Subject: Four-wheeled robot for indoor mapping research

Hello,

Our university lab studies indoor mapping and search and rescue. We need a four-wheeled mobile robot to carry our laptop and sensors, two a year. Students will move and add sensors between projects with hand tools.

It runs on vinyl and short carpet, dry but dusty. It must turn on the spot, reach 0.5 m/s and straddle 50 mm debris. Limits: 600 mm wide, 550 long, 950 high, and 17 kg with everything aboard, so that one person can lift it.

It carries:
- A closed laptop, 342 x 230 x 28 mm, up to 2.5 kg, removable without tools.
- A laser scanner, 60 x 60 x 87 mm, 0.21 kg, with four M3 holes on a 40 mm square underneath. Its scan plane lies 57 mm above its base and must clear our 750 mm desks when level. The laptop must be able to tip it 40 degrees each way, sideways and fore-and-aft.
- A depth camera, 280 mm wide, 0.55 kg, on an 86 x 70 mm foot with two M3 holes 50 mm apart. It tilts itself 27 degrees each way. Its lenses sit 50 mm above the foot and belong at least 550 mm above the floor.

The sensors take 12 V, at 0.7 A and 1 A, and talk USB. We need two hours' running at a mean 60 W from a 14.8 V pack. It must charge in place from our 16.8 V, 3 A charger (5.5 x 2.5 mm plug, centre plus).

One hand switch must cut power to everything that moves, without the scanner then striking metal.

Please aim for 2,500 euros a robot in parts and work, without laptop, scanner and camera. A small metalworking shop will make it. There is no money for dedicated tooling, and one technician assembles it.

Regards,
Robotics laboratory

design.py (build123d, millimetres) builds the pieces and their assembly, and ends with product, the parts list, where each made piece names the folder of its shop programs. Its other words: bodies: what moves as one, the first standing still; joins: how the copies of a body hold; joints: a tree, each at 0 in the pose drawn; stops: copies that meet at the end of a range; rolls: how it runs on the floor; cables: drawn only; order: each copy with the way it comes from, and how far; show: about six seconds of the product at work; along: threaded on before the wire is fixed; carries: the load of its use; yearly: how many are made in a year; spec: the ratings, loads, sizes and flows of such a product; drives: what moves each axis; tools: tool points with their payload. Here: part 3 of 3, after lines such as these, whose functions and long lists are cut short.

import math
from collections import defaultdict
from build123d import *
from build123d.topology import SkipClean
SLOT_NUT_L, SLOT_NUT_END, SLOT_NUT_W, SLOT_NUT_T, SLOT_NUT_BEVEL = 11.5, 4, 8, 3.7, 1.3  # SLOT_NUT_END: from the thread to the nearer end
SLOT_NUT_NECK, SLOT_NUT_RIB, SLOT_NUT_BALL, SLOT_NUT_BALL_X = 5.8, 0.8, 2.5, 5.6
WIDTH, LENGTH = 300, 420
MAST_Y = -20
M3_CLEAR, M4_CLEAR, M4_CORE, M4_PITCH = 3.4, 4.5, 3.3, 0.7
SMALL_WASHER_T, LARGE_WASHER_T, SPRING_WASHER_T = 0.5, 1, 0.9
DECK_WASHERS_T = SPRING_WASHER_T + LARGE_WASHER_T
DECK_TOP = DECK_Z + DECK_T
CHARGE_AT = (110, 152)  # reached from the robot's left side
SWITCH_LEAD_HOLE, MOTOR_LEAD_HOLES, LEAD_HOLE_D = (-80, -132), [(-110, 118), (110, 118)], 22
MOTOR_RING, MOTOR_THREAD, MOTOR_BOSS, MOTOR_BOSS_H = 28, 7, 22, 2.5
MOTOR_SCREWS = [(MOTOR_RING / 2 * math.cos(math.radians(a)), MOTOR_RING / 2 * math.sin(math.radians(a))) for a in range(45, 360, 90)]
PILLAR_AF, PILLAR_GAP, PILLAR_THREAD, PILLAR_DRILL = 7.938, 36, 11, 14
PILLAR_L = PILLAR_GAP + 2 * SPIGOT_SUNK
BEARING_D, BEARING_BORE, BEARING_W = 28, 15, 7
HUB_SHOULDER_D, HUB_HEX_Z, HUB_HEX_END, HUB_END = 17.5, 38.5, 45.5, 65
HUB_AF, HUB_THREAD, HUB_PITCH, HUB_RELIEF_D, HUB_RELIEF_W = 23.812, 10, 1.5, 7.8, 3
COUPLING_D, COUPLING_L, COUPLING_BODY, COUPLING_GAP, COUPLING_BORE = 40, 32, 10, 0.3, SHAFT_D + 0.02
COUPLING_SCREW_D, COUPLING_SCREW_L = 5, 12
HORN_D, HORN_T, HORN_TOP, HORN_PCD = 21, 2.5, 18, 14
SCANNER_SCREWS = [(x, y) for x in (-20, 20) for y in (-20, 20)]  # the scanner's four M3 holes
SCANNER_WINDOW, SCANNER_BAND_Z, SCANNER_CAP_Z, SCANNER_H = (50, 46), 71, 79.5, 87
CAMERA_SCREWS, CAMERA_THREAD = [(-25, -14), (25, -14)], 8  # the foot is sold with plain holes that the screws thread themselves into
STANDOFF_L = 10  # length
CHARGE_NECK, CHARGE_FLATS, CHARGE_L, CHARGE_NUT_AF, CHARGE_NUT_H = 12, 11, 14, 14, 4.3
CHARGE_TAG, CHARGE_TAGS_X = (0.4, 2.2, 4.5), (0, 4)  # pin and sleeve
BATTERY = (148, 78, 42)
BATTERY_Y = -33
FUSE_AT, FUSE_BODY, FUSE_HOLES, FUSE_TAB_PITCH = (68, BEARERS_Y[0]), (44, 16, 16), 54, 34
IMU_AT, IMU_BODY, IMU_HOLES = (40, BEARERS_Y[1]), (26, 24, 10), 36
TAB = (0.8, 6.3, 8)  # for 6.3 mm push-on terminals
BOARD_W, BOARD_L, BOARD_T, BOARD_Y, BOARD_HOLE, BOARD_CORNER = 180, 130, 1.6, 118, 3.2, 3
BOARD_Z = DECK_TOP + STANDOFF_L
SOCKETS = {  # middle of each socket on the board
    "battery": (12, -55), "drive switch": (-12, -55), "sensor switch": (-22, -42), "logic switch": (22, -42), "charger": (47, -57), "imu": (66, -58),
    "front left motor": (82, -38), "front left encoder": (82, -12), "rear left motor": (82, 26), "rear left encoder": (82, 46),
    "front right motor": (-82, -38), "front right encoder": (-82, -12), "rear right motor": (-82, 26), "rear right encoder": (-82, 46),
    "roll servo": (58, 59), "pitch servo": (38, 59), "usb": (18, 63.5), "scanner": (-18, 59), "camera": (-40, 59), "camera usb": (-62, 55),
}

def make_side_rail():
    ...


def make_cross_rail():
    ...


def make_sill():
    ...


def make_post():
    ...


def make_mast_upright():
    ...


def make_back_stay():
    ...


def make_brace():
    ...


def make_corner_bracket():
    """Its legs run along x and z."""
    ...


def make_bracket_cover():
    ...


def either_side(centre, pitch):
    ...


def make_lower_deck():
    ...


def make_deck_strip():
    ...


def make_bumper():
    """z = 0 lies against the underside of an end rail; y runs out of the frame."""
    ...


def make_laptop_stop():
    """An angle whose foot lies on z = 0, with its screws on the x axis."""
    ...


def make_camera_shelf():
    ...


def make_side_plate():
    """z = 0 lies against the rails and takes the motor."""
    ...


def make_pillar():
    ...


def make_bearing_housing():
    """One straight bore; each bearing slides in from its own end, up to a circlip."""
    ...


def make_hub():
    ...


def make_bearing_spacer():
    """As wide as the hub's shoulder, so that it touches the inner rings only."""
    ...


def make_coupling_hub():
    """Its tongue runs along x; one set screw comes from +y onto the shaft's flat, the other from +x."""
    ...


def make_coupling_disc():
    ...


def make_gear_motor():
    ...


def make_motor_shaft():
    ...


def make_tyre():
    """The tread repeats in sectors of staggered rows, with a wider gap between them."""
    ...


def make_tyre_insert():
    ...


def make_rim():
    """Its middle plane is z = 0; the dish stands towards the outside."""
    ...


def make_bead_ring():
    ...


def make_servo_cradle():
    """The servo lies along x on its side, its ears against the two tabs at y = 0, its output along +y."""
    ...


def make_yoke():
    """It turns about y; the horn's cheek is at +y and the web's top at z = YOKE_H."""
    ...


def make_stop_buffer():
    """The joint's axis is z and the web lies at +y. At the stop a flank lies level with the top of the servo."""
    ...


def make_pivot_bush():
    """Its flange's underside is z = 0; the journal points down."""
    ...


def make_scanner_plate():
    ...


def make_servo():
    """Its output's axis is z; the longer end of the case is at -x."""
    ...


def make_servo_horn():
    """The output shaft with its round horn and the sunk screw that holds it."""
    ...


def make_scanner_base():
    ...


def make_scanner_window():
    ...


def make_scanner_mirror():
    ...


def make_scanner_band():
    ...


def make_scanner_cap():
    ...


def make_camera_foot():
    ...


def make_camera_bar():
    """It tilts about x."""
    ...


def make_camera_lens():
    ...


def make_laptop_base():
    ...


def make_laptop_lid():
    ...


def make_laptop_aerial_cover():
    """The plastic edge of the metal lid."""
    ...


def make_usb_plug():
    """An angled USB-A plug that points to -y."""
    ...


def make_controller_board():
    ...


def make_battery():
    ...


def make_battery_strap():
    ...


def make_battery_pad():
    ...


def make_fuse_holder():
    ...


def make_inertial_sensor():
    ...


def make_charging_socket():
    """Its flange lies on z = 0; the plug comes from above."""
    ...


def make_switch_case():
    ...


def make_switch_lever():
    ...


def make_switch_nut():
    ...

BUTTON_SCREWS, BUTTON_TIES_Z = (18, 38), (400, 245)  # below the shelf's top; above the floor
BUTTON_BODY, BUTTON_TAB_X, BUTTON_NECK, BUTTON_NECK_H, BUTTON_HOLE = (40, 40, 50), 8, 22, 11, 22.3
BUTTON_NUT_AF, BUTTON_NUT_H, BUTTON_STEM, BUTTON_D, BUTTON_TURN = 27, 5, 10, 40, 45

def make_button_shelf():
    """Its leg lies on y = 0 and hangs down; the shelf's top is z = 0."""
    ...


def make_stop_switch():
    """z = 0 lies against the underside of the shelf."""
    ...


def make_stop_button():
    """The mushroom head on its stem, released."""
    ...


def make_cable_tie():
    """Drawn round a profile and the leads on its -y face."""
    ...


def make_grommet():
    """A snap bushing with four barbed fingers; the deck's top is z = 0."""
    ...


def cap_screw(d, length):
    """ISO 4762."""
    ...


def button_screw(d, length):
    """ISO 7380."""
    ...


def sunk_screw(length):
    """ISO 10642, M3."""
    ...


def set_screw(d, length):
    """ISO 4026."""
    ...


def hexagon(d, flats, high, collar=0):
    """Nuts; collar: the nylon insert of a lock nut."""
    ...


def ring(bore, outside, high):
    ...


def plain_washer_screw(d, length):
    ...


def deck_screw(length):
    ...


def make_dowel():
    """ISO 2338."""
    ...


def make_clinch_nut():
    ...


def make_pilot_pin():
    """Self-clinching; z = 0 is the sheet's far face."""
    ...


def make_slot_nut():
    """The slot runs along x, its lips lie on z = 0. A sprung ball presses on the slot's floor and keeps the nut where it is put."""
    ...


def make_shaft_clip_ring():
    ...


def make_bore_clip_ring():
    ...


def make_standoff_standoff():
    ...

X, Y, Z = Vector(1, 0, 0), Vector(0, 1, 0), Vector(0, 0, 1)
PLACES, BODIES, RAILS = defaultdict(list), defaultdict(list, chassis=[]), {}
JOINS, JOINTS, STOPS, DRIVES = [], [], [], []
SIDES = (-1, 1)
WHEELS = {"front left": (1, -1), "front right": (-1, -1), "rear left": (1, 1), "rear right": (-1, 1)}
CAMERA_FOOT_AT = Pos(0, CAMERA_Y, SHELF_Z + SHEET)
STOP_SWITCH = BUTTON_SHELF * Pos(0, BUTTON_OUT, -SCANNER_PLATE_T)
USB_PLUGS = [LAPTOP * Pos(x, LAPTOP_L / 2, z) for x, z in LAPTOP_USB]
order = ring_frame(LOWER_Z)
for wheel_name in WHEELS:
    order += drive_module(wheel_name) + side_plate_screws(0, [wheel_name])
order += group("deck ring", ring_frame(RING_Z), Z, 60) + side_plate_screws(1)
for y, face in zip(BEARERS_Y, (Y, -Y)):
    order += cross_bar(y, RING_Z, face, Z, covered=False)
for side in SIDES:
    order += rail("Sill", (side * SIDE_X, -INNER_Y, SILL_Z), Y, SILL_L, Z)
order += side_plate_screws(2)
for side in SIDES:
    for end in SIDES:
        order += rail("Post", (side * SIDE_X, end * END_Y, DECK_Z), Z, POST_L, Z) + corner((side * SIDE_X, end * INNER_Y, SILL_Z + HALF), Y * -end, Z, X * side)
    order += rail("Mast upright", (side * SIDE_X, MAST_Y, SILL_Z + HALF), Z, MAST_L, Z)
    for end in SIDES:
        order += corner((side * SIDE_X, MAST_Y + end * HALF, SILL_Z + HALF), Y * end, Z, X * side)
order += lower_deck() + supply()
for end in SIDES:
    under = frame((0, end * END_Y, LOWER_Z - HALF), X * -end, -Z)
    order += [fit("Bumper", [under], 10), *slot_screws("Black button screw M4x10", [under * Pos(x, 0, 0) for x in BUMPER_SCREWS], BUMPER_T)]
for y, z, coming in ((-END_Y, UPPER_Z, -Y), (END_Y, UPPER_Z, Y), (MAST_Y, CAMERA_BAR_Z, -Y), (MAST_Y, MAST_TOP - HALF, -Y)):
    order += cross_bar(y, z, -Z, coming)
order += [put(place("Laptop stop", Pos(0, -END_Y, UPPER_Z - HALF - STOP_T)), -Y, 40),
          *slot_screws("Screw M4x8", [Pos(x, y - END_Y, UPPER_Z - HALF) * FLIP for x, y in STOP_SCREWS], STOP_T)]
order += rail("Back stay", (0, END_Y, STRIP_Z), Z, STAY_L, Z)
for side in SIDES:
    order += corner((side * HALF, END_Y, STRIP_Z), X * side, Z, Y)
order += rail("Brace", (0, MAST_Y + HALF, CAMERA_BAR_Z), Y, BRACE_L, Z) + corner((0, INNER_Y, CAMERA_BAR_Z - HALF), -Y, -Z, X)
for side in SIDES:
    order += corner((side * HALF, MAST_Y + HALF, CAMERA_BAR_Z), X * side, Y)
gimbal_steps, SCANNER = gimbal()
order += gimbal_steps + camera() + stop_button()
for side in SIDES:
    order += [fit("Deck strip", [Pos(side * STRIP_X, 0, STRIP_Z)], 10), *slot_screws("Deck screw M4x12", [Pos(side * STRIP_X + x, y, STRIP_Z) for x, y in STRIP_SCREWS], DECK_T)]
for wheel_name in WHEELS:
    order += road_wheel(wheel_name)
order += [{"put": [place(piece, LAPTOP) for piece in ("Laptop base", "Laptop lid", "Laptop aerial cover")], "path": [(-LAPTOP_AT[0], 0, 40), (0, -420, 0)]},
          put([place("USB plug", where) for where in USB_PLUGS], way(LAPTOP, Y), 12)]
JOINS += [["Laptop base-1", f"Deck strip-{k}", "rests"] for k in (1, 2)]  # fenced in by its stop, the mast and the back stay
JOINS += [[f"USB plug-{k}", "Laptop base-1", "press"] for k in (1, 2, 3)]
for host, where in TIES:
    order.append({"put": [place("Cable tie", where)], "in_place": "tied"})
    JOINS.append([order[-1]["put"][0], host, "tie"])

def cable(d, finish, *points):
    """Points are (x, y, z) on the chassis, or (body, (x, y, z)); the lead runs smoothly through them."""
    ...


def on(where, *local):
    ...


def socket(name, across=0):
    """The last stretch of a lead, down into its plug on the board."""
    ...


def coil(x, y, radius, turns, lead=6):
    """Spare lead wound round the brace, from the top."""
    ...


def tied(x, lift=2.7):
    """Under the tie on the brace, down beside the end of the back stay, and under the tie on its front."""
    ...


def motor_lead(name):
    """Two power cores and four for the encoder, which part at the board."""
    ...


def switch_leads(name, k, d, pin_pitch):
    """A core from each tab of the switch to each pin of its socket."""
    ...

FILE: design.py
def stop_leads():
    """From the stop switch down the outside of the mast, round its front and over the sill to the board."""
    leads, tip = [], -BUTTON_BODY[2] - TAB[2]
    for side in SIDES:
        to, up = socket("drive switch", side * 2.85), 2 * side
        leads.append(cable(3.5, "red plastic", *[on(STOP_SWITCH, -side * BUTTON_TAB_X, 0, tip - down) for down in (0, 12)],
                           *[(-WIDTH / 2 - 2.7, MAST_Y - 2.4 * side, z + along) for z in BUTTON_TIES_Z for along in (6, -6)],
                           (-157, -44, 224 + up), (-143, -70, 221 + up), (-123, -54, 219 + up), (-112, -8, 218 + up), (to[0][0] - 26, 40, BOARD_Z + 46 + up), *to))
    return leads


def charging_leads():
    """From the socket's tags under the deck, up through the grommet beside it to the board."""
    (x, y), (hx, hy), tag_z = CHARGE_AT, MOTOR_LEAD_HOLES[1], DECK_TOP - CHARGE_L - CHARGE_TAG[2]
    return [cable(2.4, colour + " plastic", (x + tag, y, tag_z), (x + tag, y, tag_z - 5), (x + tag + 4 * side, (y + hy) / 2, tag_z - 20), (hx + 7 * side, hy, tag_z - 2), (hx + 7 * side, hy, DECK_TOP + 12),
                  (hx - 8 + 5 * side, hy - 22, BOARD_Z + 56), (68 + 3 * side, 66 - 3 * side, BOARD_Z + 54), *socket("charger", 2.5 * side))
            for colour, tag, side in zip(("red", "black"), CHARGE_TAGS_X, SIDES)]


def servo_lead(name, start, x):
    """Three wires side by side."""
    return [cable(1.3, colour + " plastic", *[(body, (a, b, c + 1.3 * k)) for body, (a, b, c) in start], *tied(x + 1.3 * k, 1 + 2 * (name == "pitch servo")),
                  (x + 8 + 1.3 * k, 184, 310), (x + 14 + 1.3 * k, 181, 262), *socket(name, 2.5 * k)) for k, colour in ((-1, "black"), (0, "red"), (1, "white"))]


def scanner_lead(gland, spread, x, loops, *tail):
    return cable(4.5, "black rubber", ("pitch link", on(SCANNER, gland, 36, 10)), ("pitch link", on(SCANNER, gland + 5, 50, 8)), ("pitch link", (28 + spread, 28, 750)),
                 (16 + spread / 2, 32, 720), (-4 + spread / 3, 38, 688), (-2 + spread / 3, 46, 650), (4 + spread / 3, 58, 610), *loops, *tied(x), *tail)


# Rails. Battery 14.8 V, fused 20 A, to the board and through the drive switch (25 A). That is the stop: every rail lies behind it, so it cuts wheels, servos, camera tilt and scanner.
# The wheels then coast, and the gimbal sinks onto its buffers.
#   wheels, 14.8 V, 4 x 3.7 A at most: for each motor a 5 A fuse, a transistor bridge (35 A, 60 V; drivers 30 V, zeners on the gates), a shunt and comparator that limit the current, and a lead.
#     A bridge drives one way, drives the other or coasts. It never shorts its motor, so the limit holds in braking and reversing too.
#     The controller holds the duty to the motors' 12 V and drops a wheel that stays at its limit. A clamp keeps what the motors feed back under 28 V.
#     Tilt cut-out: the tyres can climb an obstacle that passes under the bumpers. The controller drops all four run lines when the inertial sensor's pitch or roll,
#     carried 0.2 s ahead at its rate, passes 25 degrees, or when the sensor or the laptop stops answering. The robot balances on its rear wheels at 48 degrees.
#   sensors, fused 3 A ahead of their switch, 12 V 3 A from a step-down converter: scanner 0.7 A, camera with its tilt motor 1 A.
#   logic, fused likewise, 6 V 5 A from a second converter: both servos, 2 A each stalled. From it 5 V for the controller,
#     and 3.3 V for the four encoders, the inertial sensor, the current limits and the bridges' logic, without which all their transistors are off. The laptop's USB keeps the controller alone alive.
#   charging, 16.8 V 3 A from the socket on the lower deck, through a 5 A fuse and a diode to the battery's side of the drive switch.
# Data. Encoders, the current limits' signals, servo pulses, the roll servo's feedback (yellow) and the inertial sensor go to the controller; controller, scanner and camera have a USB lead each to the laptop.
#   The camera's USB crosses the board, through a TVS array beside its USB-B socket.
# Plugs, one family for each duty: battery XT60, charger XT30, drive switch Mega-Fit, other switches Mini-Fit, 12 V sensors Micro-Fit, motors VH, servos XH, 3.3 V sensors PH.
# Each lead ends in its keyed plug on the board, and in a push-on terminal on a switch or fuse tab; these are not drawn
FUSE_TABS = [(x, y, DECK_TOP + FUSE_BODY[2] + TAB[2]) for x, y in either_side(FUSE_AT, FUSE_TAB_PITCH)]
BATTERY_LEADS = [(BATTERY[0] / 2 + 4, BATTERY_Y + y, DECK_TOP + BATTERY[2] / 2) for y in (-14, 14)]
cables = [
    cable(3.5, "red plastic", BATTERY_LEADS[0], (88, -47, 208), (101, -60, 218), (94, -82, 231), (85, FUSE_AT[1], 219), FUSE_TABS[1]),
    cable(3.5, "red plastic", FUSE_TABS[0], (51, FUSE_AT[1], 222), (46, -66, 240), (24, 30, 244), *socket("battery", -3.6)),
    cable(3.5, "black plastic", BATTERY_LEADS[1], (88, -19, 208), (96, 0, 216), (40, 40, 240), *socket("battery", 3.6)),
    cable(3, "grey plastic", (IMU_AT[0], IMU_AT[1], DECK_TOP + IMU_BODY[2]), (IMU_AT[0], IMU_AT[1], 222), (54, 44, 238), *socket("imu")),
    *stop_leads(), *switch_leads("sensor switch", 1, 2.4, 5.5), *switch_leads("logic switch", 2, 2.4, 5.5), *charging_leads(),
    *[lead for name in WHEELS for lead in motor_lead(name)],
    *servo_lead("roll servo", [("chassis", p) for p in ((9.6, -25, 689.7), (17, -25, 688), (29, -21, 682), (43, -8, 680), (50, 12, 664), (76, 40, 622), (74, 90, 590), (30, 140, 578))], 6.5),
    *servo_lead("pitch servo", [("roll link", (9.2, -38.1, 735.4)), ("roll link", (13.5, -43, 733)), ("roll link", (22, -41, 719)),
                                *[("chassis", p) for p in ((43, -16, 686), (55, -3, 678), (52, 20, 651), (36, 70, 606), (20, 135, 582))]], 6.5),
    cable(1.2, "yellow plastic", (9.6, -25, 691), (17, -22, 689), (28, -8, 682), (46, 4, 677), (58, 8, 679), (60, 13, 664), (52, 70, 602), (42, 110, 568), (30, 122, 580), *tied(6.5, 4.6),
          (17, 184, 310), (25, 181, 262), *socket("roll servo", 5)),
    scanner_lead(20, 18, -2.6, coil(16, 84, 34, 2), (-31, 185, 380), (-26, 184, 350), (-17, 183, 318), (-17, 181, 262), *socket("scanner")),
    scanner_lead(10, 0, 2, coil(8, 104, 29, 1), (-17, 185, 380), (-13, 184, 332), (-4, 183, 309), (14, 181, 305), on(USB_PLUGS[2], -10, 5, 0)),
    cable(4.5, "black rubber", on(CAMERA_FOOT_AT, -18, 42, 5), (-18, 14, 574), (-16, 70, 590), *coil(-2, 112, 37, 2), *tied(-7.3),
          (-41, 185, 380), (-35, 184, 348), (-23, 183, 318), (-28, 181, 262), *socket("camera")),
    cable(4, "grey plastic", on(USB_PLUGS[0], -10, 5, 0), (-106, 180, 305), (-122, 212, 306), (-163, 216, 303), (-187, 163, 295), (-177, 122, 288), (-145, 90, 278), (-100, 86, 270), (-20, 140, 256),
          (10, 190, 238), *[(SOCKETS["usb"][0], BOARD_Y + SOCKETS["usb"][1] + out, BOARD_Z + up) for out, up in ((30, 22), (18, 5), (0, 4))]),
    cable(4, "grey plastic", on(USB_PLUGS[1], 10, 5, 0), (-32, 183, 300), (-8, 182, 296), (70, 184, 296), (102, 180, 296), (130, 165, 296), (151, 125, 296), (139, 82, 295), (108, 62, 294), (55, 60, 293.3),
          (20, 60, 285), (-60, 64, 272), (-134, 71, 272), (-169, 73, 272), (-193, 62, 268), (-167, 50, 262), (-130, 52, 258), (-80, 110, 254), (-64, 158, 248), *socket("camera usb")),
]


def copies(piece, shape):
    return [where * shape for where in PLACES[piece]]


if __name__ == "__main__":
    assembly = Compound(children=[
        *copies("Side rail", make_side_rail()),  # Side rail
        *copies("Cross rail", make_cross_rail()),  # Cross rail
        *copies("Sill", make_sill()),  # Sill
        *copies("Post", make_post()),  # Post
        *copies("Mast upright", make_mast_upright()),  # Mast upright
        *copies("Back stay", make_back_stay()),  # Back stay
        *copies("Brace", make_brace()),  # Brace
        *copies("Corner bracket", make_corner_bracket()),  # Corner bracket
        *copies("Bracket cover", make_bracket_cover()),  # Bracket cover
        *copies("Lower deck", make_lower_deck()),  # Lower deck
        *copies("Deck strip", make_deck_strip()),  # Deck strip
        *copies("Bumper", make_bumper()),  # Bumper
        *copies("Laptop stop", make_laptop_stop()),  # Laptop stop
        *copies("Camera shelf", make_camera_shelf()),  # Camera shelf
        *copies("Side plate", make_side_plate()),  # Side plate
        *copies("Pillar", make_pillar()),  # Pillar

        *copies("Bearing housing", make_bearing_housing()),  # Bearing housing
        *copies("Hub", make_hub()),  # Hub
        *copies("Bearing spacer", make_bearing_spacer()),  # Bearing spacer
        *copies("Coupling hub", make_coupling_hub()),  # Coupling hub
        *copies("Coupling disc", make_coupling_disc()),  # Coupling disc
        *copies("Gear motor", make_gear_motor()),  # Gear motor
        *copies("Motor shaft", make_motor_shaft()),  # Motor shaft
        *copies("Tyre", make_tyre()),  # Tyre
        *copies("Tyre insert", make_tyre_insert()),  # Tyre insert
        *copies("Rim", make_rim()),  # Rim
        *copies("Outer bead ring", make_bead_ring()),  # Outer bead ring
        *copies("Inner bead ring", make_bead_ring()),  # Inner bead ring
        *copies("Servo cradle", make_servo_cradle()),  # Servo cradle
        *copies("Yoke", make_yoke()),  # Yoke
        *copies("Stop buffer", make_stop_buffer()),  # Stop buffer
        *copies("Pivot bush", make_pivot_bush()),  # Pivot bush
        *copies("Scanner plate", make_scanner_plate()),  # Scanner plate
        *copies("Servo", make_servo()),  # Servo
        *copies("Servo horn", make_servo_horn()),  # Servo horn
        *copies("Scanner base", make_scanner_base()),  # Scanner base
        *copies("Scanner window", make_scanner_window()),  # Scanner window
        *copies("Scanner mirror", make_scanner_mirror()),  # Scanner mirror
        *copies("Scanner band", make_scanner_band()),  # Scanner band
        *copies("Scanner cap", make_scanner_cap()),  # Scanner cap
        *copies("Camera foot", make_camera_foot()),  # Camera foot
        *copies("Camera bar", make_camera_bar()),  # Camera bar
        *copies("Projector lens", make_camera_lens()),  # Projector lens
        *copies("Colour lens", make_camera_lens()),  # Colour lens
        *copies("Infrared lens", make_camera_lens()),  # Infrared lens
        *copies("Laptop base", make_laptop_base()),  # Laptop base
        *copies("Laptop lid", make_laptop_lid()),  # Laptop lid
        *copies("Laptop aerial cover", make_laptop_aerial_cover()),  # Laptop aerial cover
        *copies("USB plug", make_usb_plug()),  # USB plug
        *copies("Battery", make_battery()),  # Battery
        *copies("Battery strap", make_battery_strap()),  # Battery strap
        *copies("Battery pad", make_battery_pad()),  # Battery pad
        *copies("Fuse holder", make_fuse_holder()),  # Fuse holder
        *copies("Inertial sensor", make_inertial_sensor()),  # Inertial sensor
        *copies("Charging socket", make_charging_socket()),  # Charging socket
        *copies("Socket nut", hexagon(CHARGE_NECK, CHARGE_NUT_AF, CHARGE_NUT_H)),  # Socket nut
        *copies("Switch case", make_switch_case()),  # Switch case
        *copies("Switch lever", make_switch_lever()),  # Switch lever
        *copies("Switch nut", make_switch_nut()),  # Switch nut
        *copies("Button shelf", make_button_shelf()),  # Button shelf
        *copies("Stop switch", make_stop_switch()),  # Stop switch
        *copies("Stop button", make_stop_button()),  # Stop button
        *copies("Button nut", hexagon(BUTTON_NECK, BUTTON_NUT_AF, BUTTON_NUT_H)),  # Button nut
        *copies("Cable tie", make_cable_tie()),  # Cable tie
        *copies("Grommet", make_grommet()),  # Grommet
        *copies("Clinch nut", make_clinch_nut()),  # Clinch nut
        *copies("Pilot pin", make_pilot_pin()),  # Pilot pin
        *copies("Slot nut", make_slot_nut()),  # Slot nut
        *copies("Shaft circlip", make_shaft_clip_ring()),  # Shaft circlip
        *copies("Bore circlip", make_bore_clip_ring()),  # Bore circlip
        *copies("Controller board", make_controller_board()),  # Controller board
        *copies("Bearing outer ring", ring(19.6, BEARING_D, BEARING_W)),  # Bearing outer ring
        *copies("Bearing inner ring", ring(BEARING_BORE, 19.2, BEARING_W)),  # Bearing inner ring
        *copies("Screw M3x6", cap_screw(3, 6)),  # Screw M3x6
        *copies("Screw M3x10", plain_washer_screw(3, 10)),  # Screw M3x10
        *copies("Screw M4x8", cap_screw(4, 8)),  # Screw M4x8
        *copies("Screw M4x12", cap_screw(4, 12)),  # Screw M4x12
        *copies("Screw M4x14", plain_washer_screw(4, 14)),  # Screw M4x14
        *copies("Screw M4x16", cap_screw(4, 16)),  # Screw M4x16
        *copies("Deck screw M4x12", deck_screw(12)),  # Deck screw M4x12
        *copies("Deck screw M4x16", deck_screw(16)),  # Deck screw M4x16
        *copies("Black screw M4x8", plain_washer_screw(4, 8)),  # Black screw M4x8
        *copies("Black button screw M4x10", button_screw(4, 10)),  # Black button screw M4x10
        *copies("Button screw M3x5", button_screw(3, 5)),  # Button screw M3x5
        *copies("Button screw M3x8", button_screw(3, 8)),  # Button screw M3x8
        *copies("Button screw M3x10", button_screw(3, 10)),  # Button screw M3x10
        *copies("Button screw M3x14", button_screw(3, 14)),  # Button screw M3x14
        *copies("Sunk screw M3x10", sunk_screw(10)),  # Sunk screw M3x10
        *copies("Set screw M5x12", set_screw(COUPLING_SCREW_D, COUPLING_SCREW_L)),  # Set screw M5x12
        *copies("Dowel", make_dowel()),  # Dowel
        *copies("Pivot stud", set_screw(3, 16)),  # Pivot stud
        *copies("Lock nut M3", hexagon(3, 5.5, 2.4, 1.6)),  # Lock nut M3
        *copies("Lock nut M4", hexagon(4, 7, 3.2, 1.8)),  # Lock nut M4
        *copies("Wheel nut", hexagon(10, 16, 8.4, 3)),  # Wheel nut
        *copies("Standoff", make_standoff_standoff()),  # Standoff
        *copies("Wheel washer", ring(10.5, 20, 2)),  # Wheel washer
    ])


def made(folder, material, finish, **more):
    return {"folder": folder, "material": material, "finish": finish, **more}


def unit(name, material, finish, grams, **more):
    return {"bought": name, "material": material, "finish": finish, "grams": grams, **more}


def thread(d, pitch, start, end, male=False):
    return {"male": male, "d": d, "pitch": pitch, "from": start, "to": end}


def m3_holes(spots, start, end):
    return [thread(3, 0.5, (x, y, start), (x, y, end)) for x, y in spots]


def captive(d, length, washers, washers_t, finish, grams):
    name = f"socket cap screw M{d}x{length} with captive {washers}"
    return unit(name, "steel 8.8", finish, grams, threads=[thread(d, {3: 0.5, 4: M4_PITCH}[d], (0, 0, 0), (0, 0, washers_t - length), male=True)])


MOTOR = "planetary gear motor 36 mm, 100:1, 12 V, 80 rpm free, rated 2.5 N m at 2.7 A and 68 rpm, 5 N m for moments, encoder 3.3 V, 52 counts"
COUPLING = "Oldham coupling 40 x 32, bores 8, 9 N m, two M5 set screws in each hub"
CHARGE_SOCKET = "DC barrel socket 5.5 x 2.5 without switch contact, two solder tags, M12 x 1 neck, 24 V 5 A"
WHEEL = "model car wheel, one-fifth scale, 185 x 82, studded tyre, foam insert, bead rings, 24 mm hexagon"
SERVO = "hobby servo standard 55 g, metal gears, 6 V, 1.2 N m stalled, with round horn"
LIDAR = "laser scanner with mirror motor, 30 m, 270 degrees, 40 Hz, 12 V 8 W, USB"
CAMERA = "depth camera with motor tilt, 12 V 12 W, USB"
COMPUTER = "laptop 14 inch with its own battery"
TOGGLE = "toggle switch M12, on-off, SPST, 25 A 24 V DC, black lever"
MUSHROOM = "battery disconnect switch with latching mushroom button 40, push off, turn on, SPST, 25 A 24 V DC, M22 x 1.5 neck"
BRACKET = "corner bracket for profile 20, die-cast, with clip-in cover"
EXTRUDED = ("aluminium 6063-T6", "#c4c6c8 anodised aluminium")

product = {
    "name": "Four-wheeled research mobile robot",
    "yearly": 2,
    "pieces": {
        **{name: made(name.lower().replace(" ", "_"), *EXTRUDED) for name in ("Side rail", "Cross rail", "Sill", "Post", "Mast upright", "Back stay", "Brace")},
        "Lower deck": made("lower_deck", "acetal (POM)", "white plastic"),
        "Deck strip": made("deck_strip", "acetal (POM)", "white plastic"),
        "Bumper": made("bumper", "aluminium 5052-H32", "aluminium"),
        "Laptop stop": made("laptop_stop", "structural steel S355", "#a89f4a zinc"),
        "Battery strap": made("battery_strap", "steel DC01", "#a89f4a zinc"),
        "Battery pad": made("battery_pad", "foam", "black foam"),
        "Camera shelf": made("camera_shelf", "aluminium 5052-H32", "aluminium"),
        "Button shelf": made("button_shelf", "aluminium 5052-H32", "aluminium"),
        "Scanner plate": made("scanner_plate", "aluminium 5052-H32", "aluminium"),
        "Servo cradle": made("servo_cradle", "aluminium 5052-H32", "aluminium"),
        "Yoke": made("yoke", "aluminium 5052-H32", "aluminium"),
        "Pivot bush": made("pivot_bush", "brass C360", "brass"),
        "Side plate": made("side_plate", "aluminium 6061-T6", "aluminium"),
        "Pillar": made("pillar", "aluminium 6061-T6", "aluminium", threads=[thread(4, M4_PITCH, (0, 0, 0), (0, 0, PILLAR_THREAD)), thread(4, M4_PITCH, (0, 0, PILLAR_L), (0, 0, PILLAR_L - PILLAR_THREAD))]),
        "Bearing housing": made("bearing_housing", "aluminium 6061-T6", "aluminium"),
        "Hub": made("hub", "free-cutting steel 11SMnPb30", "blackened steel", threads=[thread(HUB_THREAD, HUB_PITCH, (0, 0, HUB_END), (0, 0, HUB_HEX_END + HUB_RELIEF_W), male=True)]),
        "Bearing spacer": made("bearing_spacer", "aluminium 6061-T6", "aluminium"),
        "Stop buffer": made("stop_buffer", "rubber NBR", "black rubber"),
        "Controller board": made("controller_board", "FR4", "green"),
        "Corner bracket": unit(BRACKET, "aluminium", "#85888a paint", 8),
        "Bracket cover": unit(BRACKET, "pa6", "#4b4e52 plastic", 0.5),
        "Gear motor": unit(MOTOR, "steel", "grey zinc steel", 409, threads=m3_holes(MOTOR_SCREWS, 0, -MOTOR_THREAD)),
        "Motor shaft": unit(MOTOR, "steel C45", "steel", 11),
        "Coupling hub": unit(COUPLING, "aluminium", "black anodised", 35, threads=[
            thread(COUPLING_SCREW_D, 0.8, *[tuple(side * d / 2 + Z * COUPLING_BODY / 2) for d in (COUPLING_D, COUPLING_BORE)]) for side in (X, Y)]),
        "Coupling disc": unit(COUPLING, "acetal (POM)", "black plastic", 14),
        "Tyre": unit(WHEEL, "rubber", "#2b2e2e rubber", 165),
        "Tyre insert": unit(WHEEL, "foam", "grey foam", 25),
        "Rim": unit(WHEEL, "pa6", "black plastic", 150),
        "Outer bead ring": unit(WHEEL, "pa6", "chrome", 10),
        "Inner bead ring": unit(WHEEL, "pa6", "chrome", 10),
        "Servo": unit(SERVO, "pa6, glass-filled", "black plastic", 52),
        "Servo horn": unit(SERVO, "aluminium", "black anodised", 4, threads=m3_holes([(HORN_PCD / 2 * c, HORN_PCD / 2 * s) for c, s in ((1, 0), (0, 1), (-1, 0), (0, -1))], HORN_TOP, HORN_TOP - HORN_T)),
        "Scanner base": unit(LIDAR, "aluminium", "#1a1e20 paint", 150, threads=m3_holes(SCANNER_SCREWS, 0, 6)),
        "Scanner window": unit(LIDAR, "pc", "#101014 plastic", 10),
        "Scanner mirror": unit(LIDAR, "aluminium", "chrome", 10),
        "Scanner band": unit(LIDAR, "pc", "#e08a1e plastic", 20),
        "Scanner cap": unit(LIDAR, "pc", "#44484e plastic", 20),
        "Camera foot": unit(CAMERA, "abs", "#0c0d10 plastic", 140, threads=m3_holes(CAMERA_SCREWS, 0, CAMERA_THREAD)),
        "Camera bar": unit(CAMERA, "abs", "#0c0d10 plastic", 405),
        "Projector lens": unit(CAMERA, "glass", "#4a5a5c plastic", 1),
        "Colour lens": unit(CAMERA, "glass", "#1c2428 plastic", 1),
        "Infrared lens": unit(CAMERA, "glass", "#22343a plastic", 1),
        "Laptop base": unit(COMPUTER, "abs", "#232528 plastic", 1500),
        "Laptop lid": unit(COMPUTER, "aluminium", "#3b3b3f paint", 525),
        "Laptop aerial cover": unit(COMPUTER, "abs", "#35322f plastic", 25),
        "USB plug": unit("angled USB-A plug, moulded on its lead", "pvc", "grey plastic", 5),
        "Battery": unit("lithium-ion battery pack 14.8 V 10 Ah, 30 A, with protection board and thermistor", "abs", "#1c1c1e plastic", 850),
        "Fuse holder": unit("blade fuse holder with 20 A fuse", "pa66", "white plastic", 16),
        "Inertial sensor": unit("inertial sensor, 6 axes, I2C, 3.3 V, cased", "abs", "black plastic", 12),
        "Charging socket": unit(CHARGE_SOCKET, "pa6, glass-filled", "black plastic", 2.6, threads=[thread(CHARGE_NECK, 1, (0, 0, -CHARGE_L), (0, 0, 0), male=True)]),
        "Socket nut": unit("hexagon panel nut M12 x 1", "brass", "nickel plated", 2.1, threads=[thread(CHARGE_NECK, 1, (0, 0, 0), (0, 0, CHARGE_NUT_H))]),
        "Switch case": unit(TOGGLE, "brass", "black plastic", 21, threads=[thread(12, 1, (0, 0, 0.5), (0, 0, 12), male=True)]),
        "Switch lever": unit(TOGGLE, "pa66", "black plastic", 2),
        "Switch nut": unit("knurled panel nut M12 x 1", "brass", "nickel plated", 2, threads=[thread(12, 1, (0, 0, 0), (0, 0, 3.5))]),
        "Stop switch": unit(MUSHROOM, "pa66", "black plastic", 120, threads=[thread(BUTTON_NECK, 1.5, (0, 0, 0.5), (0, 0, BUTTON_NECK_H), male=True)]),
        "Stop button": unit(MUSHROOM, "pa66", "red plastic", 15),
        "Button nut": unit("hexagon panel nut M22 x 1.5", "brass", "nickel plated", 10, threads=[thread(BUTTON_NECK, 1.5, (0, 0, 0), (0, 0, BUTTON_NUT_H))]),
        "Cable tie": unit("cable tie 4.8 x 200, nylon, 220 N", "pa66", "white plastic", 1.4, flexible=True),
        "Grommet": unit("nylon snap-in grommet for a 22 mm hole, bore 19, 5 mm panel", "pa66", "black plastic", 1.2, flexible=True),
        "Slot nut": unit("T-slot nut for profile 20, slot 6, M4, with sprung ball, steel", "mild steel", "zinc steel", 2.4, threads=[thread(4, M4_PITCH, (0, 0, SLOT_NUT_RIB), (0, 0, -SLOT_NUT_T))]),
        "Pilot pin": unit("self-clinching pilot pin 6 x 8, flush head, for a 6.5 hole", "stainless steel 303", "stainless steel", 1.9),
        "Shaft circlip": unit("shaft circlip DIN 471 15 x 1, groove 14.3 x 1.1", "spring steel", "blackened spring steel", 0.7, flexible=True),
        "Bore circlip": unit("bore circlip DIN 472 28 x 1.2, groove 29.4 x 1.3", "spring steel", "blackened spring steel", 1.8, flexible=True),
        "Standoff": unit("hexagon standoff M3 x 10, female-female, 5.5 across flats, brass", "brass", "brass", 1.8, threads=m3_holes([(0, 0)], 0, 5) + m3_holes([(0, 0)], STANDOFF_L, 5)),
        "Screw M3x10": captive(3, 10, "washer 7 x 0.5", SMALL_WASHER_T, "zinc steel", 1),
        "Screw M4x14": captive(4, 14, "washer 8 x 0.5", SMALL_WASHER_T, "zinc steel", 2.3),
        "Black screw M4x8": captive(4, 8, "washer 8 x 0.5", SMALL_WASHER_T, "blackened steel", 1.8),
        "Deck screw M4x12": captive(4, 12, "spring washer and washer 12 x 1", DECK_WASHERS_T, "zinc steel", 3),
        "Deck screw M4x16": captive(4, 16, "spring washer and washer 12 x 1", DECK_WASHERS_T, "zinc steel", 3.3),
        "Bearing outer ring": {"bought": "BEARING 6902"},
        "Bearing inner ring": {"bought": "BEARING 6902"},
        **{f"Screw {size}": {"bought": f"ISO4762 {size}", "finish": "zinc steel"} for size in ("M3x6", "M4x8", "M4x12", "M4x16")},
        **{f"Button screw {size}": {"bought": f"ISO7380 {size}", "finish": "zinc steel"} for size in ("M3x5", "M3x8", "M3x10", "M3x14")},
        "Black button screw M4x10": {"bought": "ISO7380 M4x10", "finish": "blackened steel"},
        "Sunk screw M3x10": {"bought": "ISO10642 M3x10", "finish": "zinc steel"},
        "Set screw M5x12": {"bought": "ISO4026 M5x12"},
        "Dowel": {"bought": "ISO2338 4x16"},
        "Pivot stud": {"bought": "ISO4026 M3x16", "finish": "zinc steel"},
        "Clinch nut": {"bought": "CLINCH M3"},
        "Lock nut M3": {"bought": "ISO10511 M3"},
        "Lock nut M4": {"bought": "ISO10511 M4"},
        "Wheel nut": {"bought": "ISO7040 M10"},
        "Wheel washer": {"bought": "ISO7089 M10"},
    },
    "bodies": dict(BODIES),
    "joins": JOINS,
    "joints": JOINTS,
    "stops": STOPS,
    "drives": DRIVES,
    "rolls": {"along": [0, -1, 0], "wheels": [[name + " wheel", f"Tyre-{k}"] for k, name in enumerate(WHEELS, 1)]},
    "tools": [{"on": "Scanner plate-1", "at": tuple((SCANNER * Pos(0, 0, SCANNER_H / 2)).position), "payload_kg": 0.21}],
    "carries": [{"on": ["Deck strip-1", "Deck strip-2"], "newtons": 25}],
    "cables": cables,
    "order": order,
    "show": [
        {"move": {"drive switch": BUTTON_TURN, "sensor switch": 32, "logic switch": 32}, "seconds": 0.5},
        {"move": {"roll": 500, "scanner mirror": 1440}, "seconds": 2},
        {"move": {"gimbal roll": 30, "camera tilt": 20}, "seconds": 0.8},
        {"move": {"gimbal roll": -30, "gimbal pitch": -30, "camera tilt": -20}, "seconds": 1},
        {"move": {"gimbal roll": 0, "gimbal pitch": 25, "camera tilt": 0}, "seconds": 1},
        {"move": {"gimbal pitch": 0, "roll": 0}, "seconds": 1.5},
    ],
    "spec": {"grams": 15500, "size": [523, 540, 859], "volts": 14.8, "watts": 60, "run_hours": 2},
}
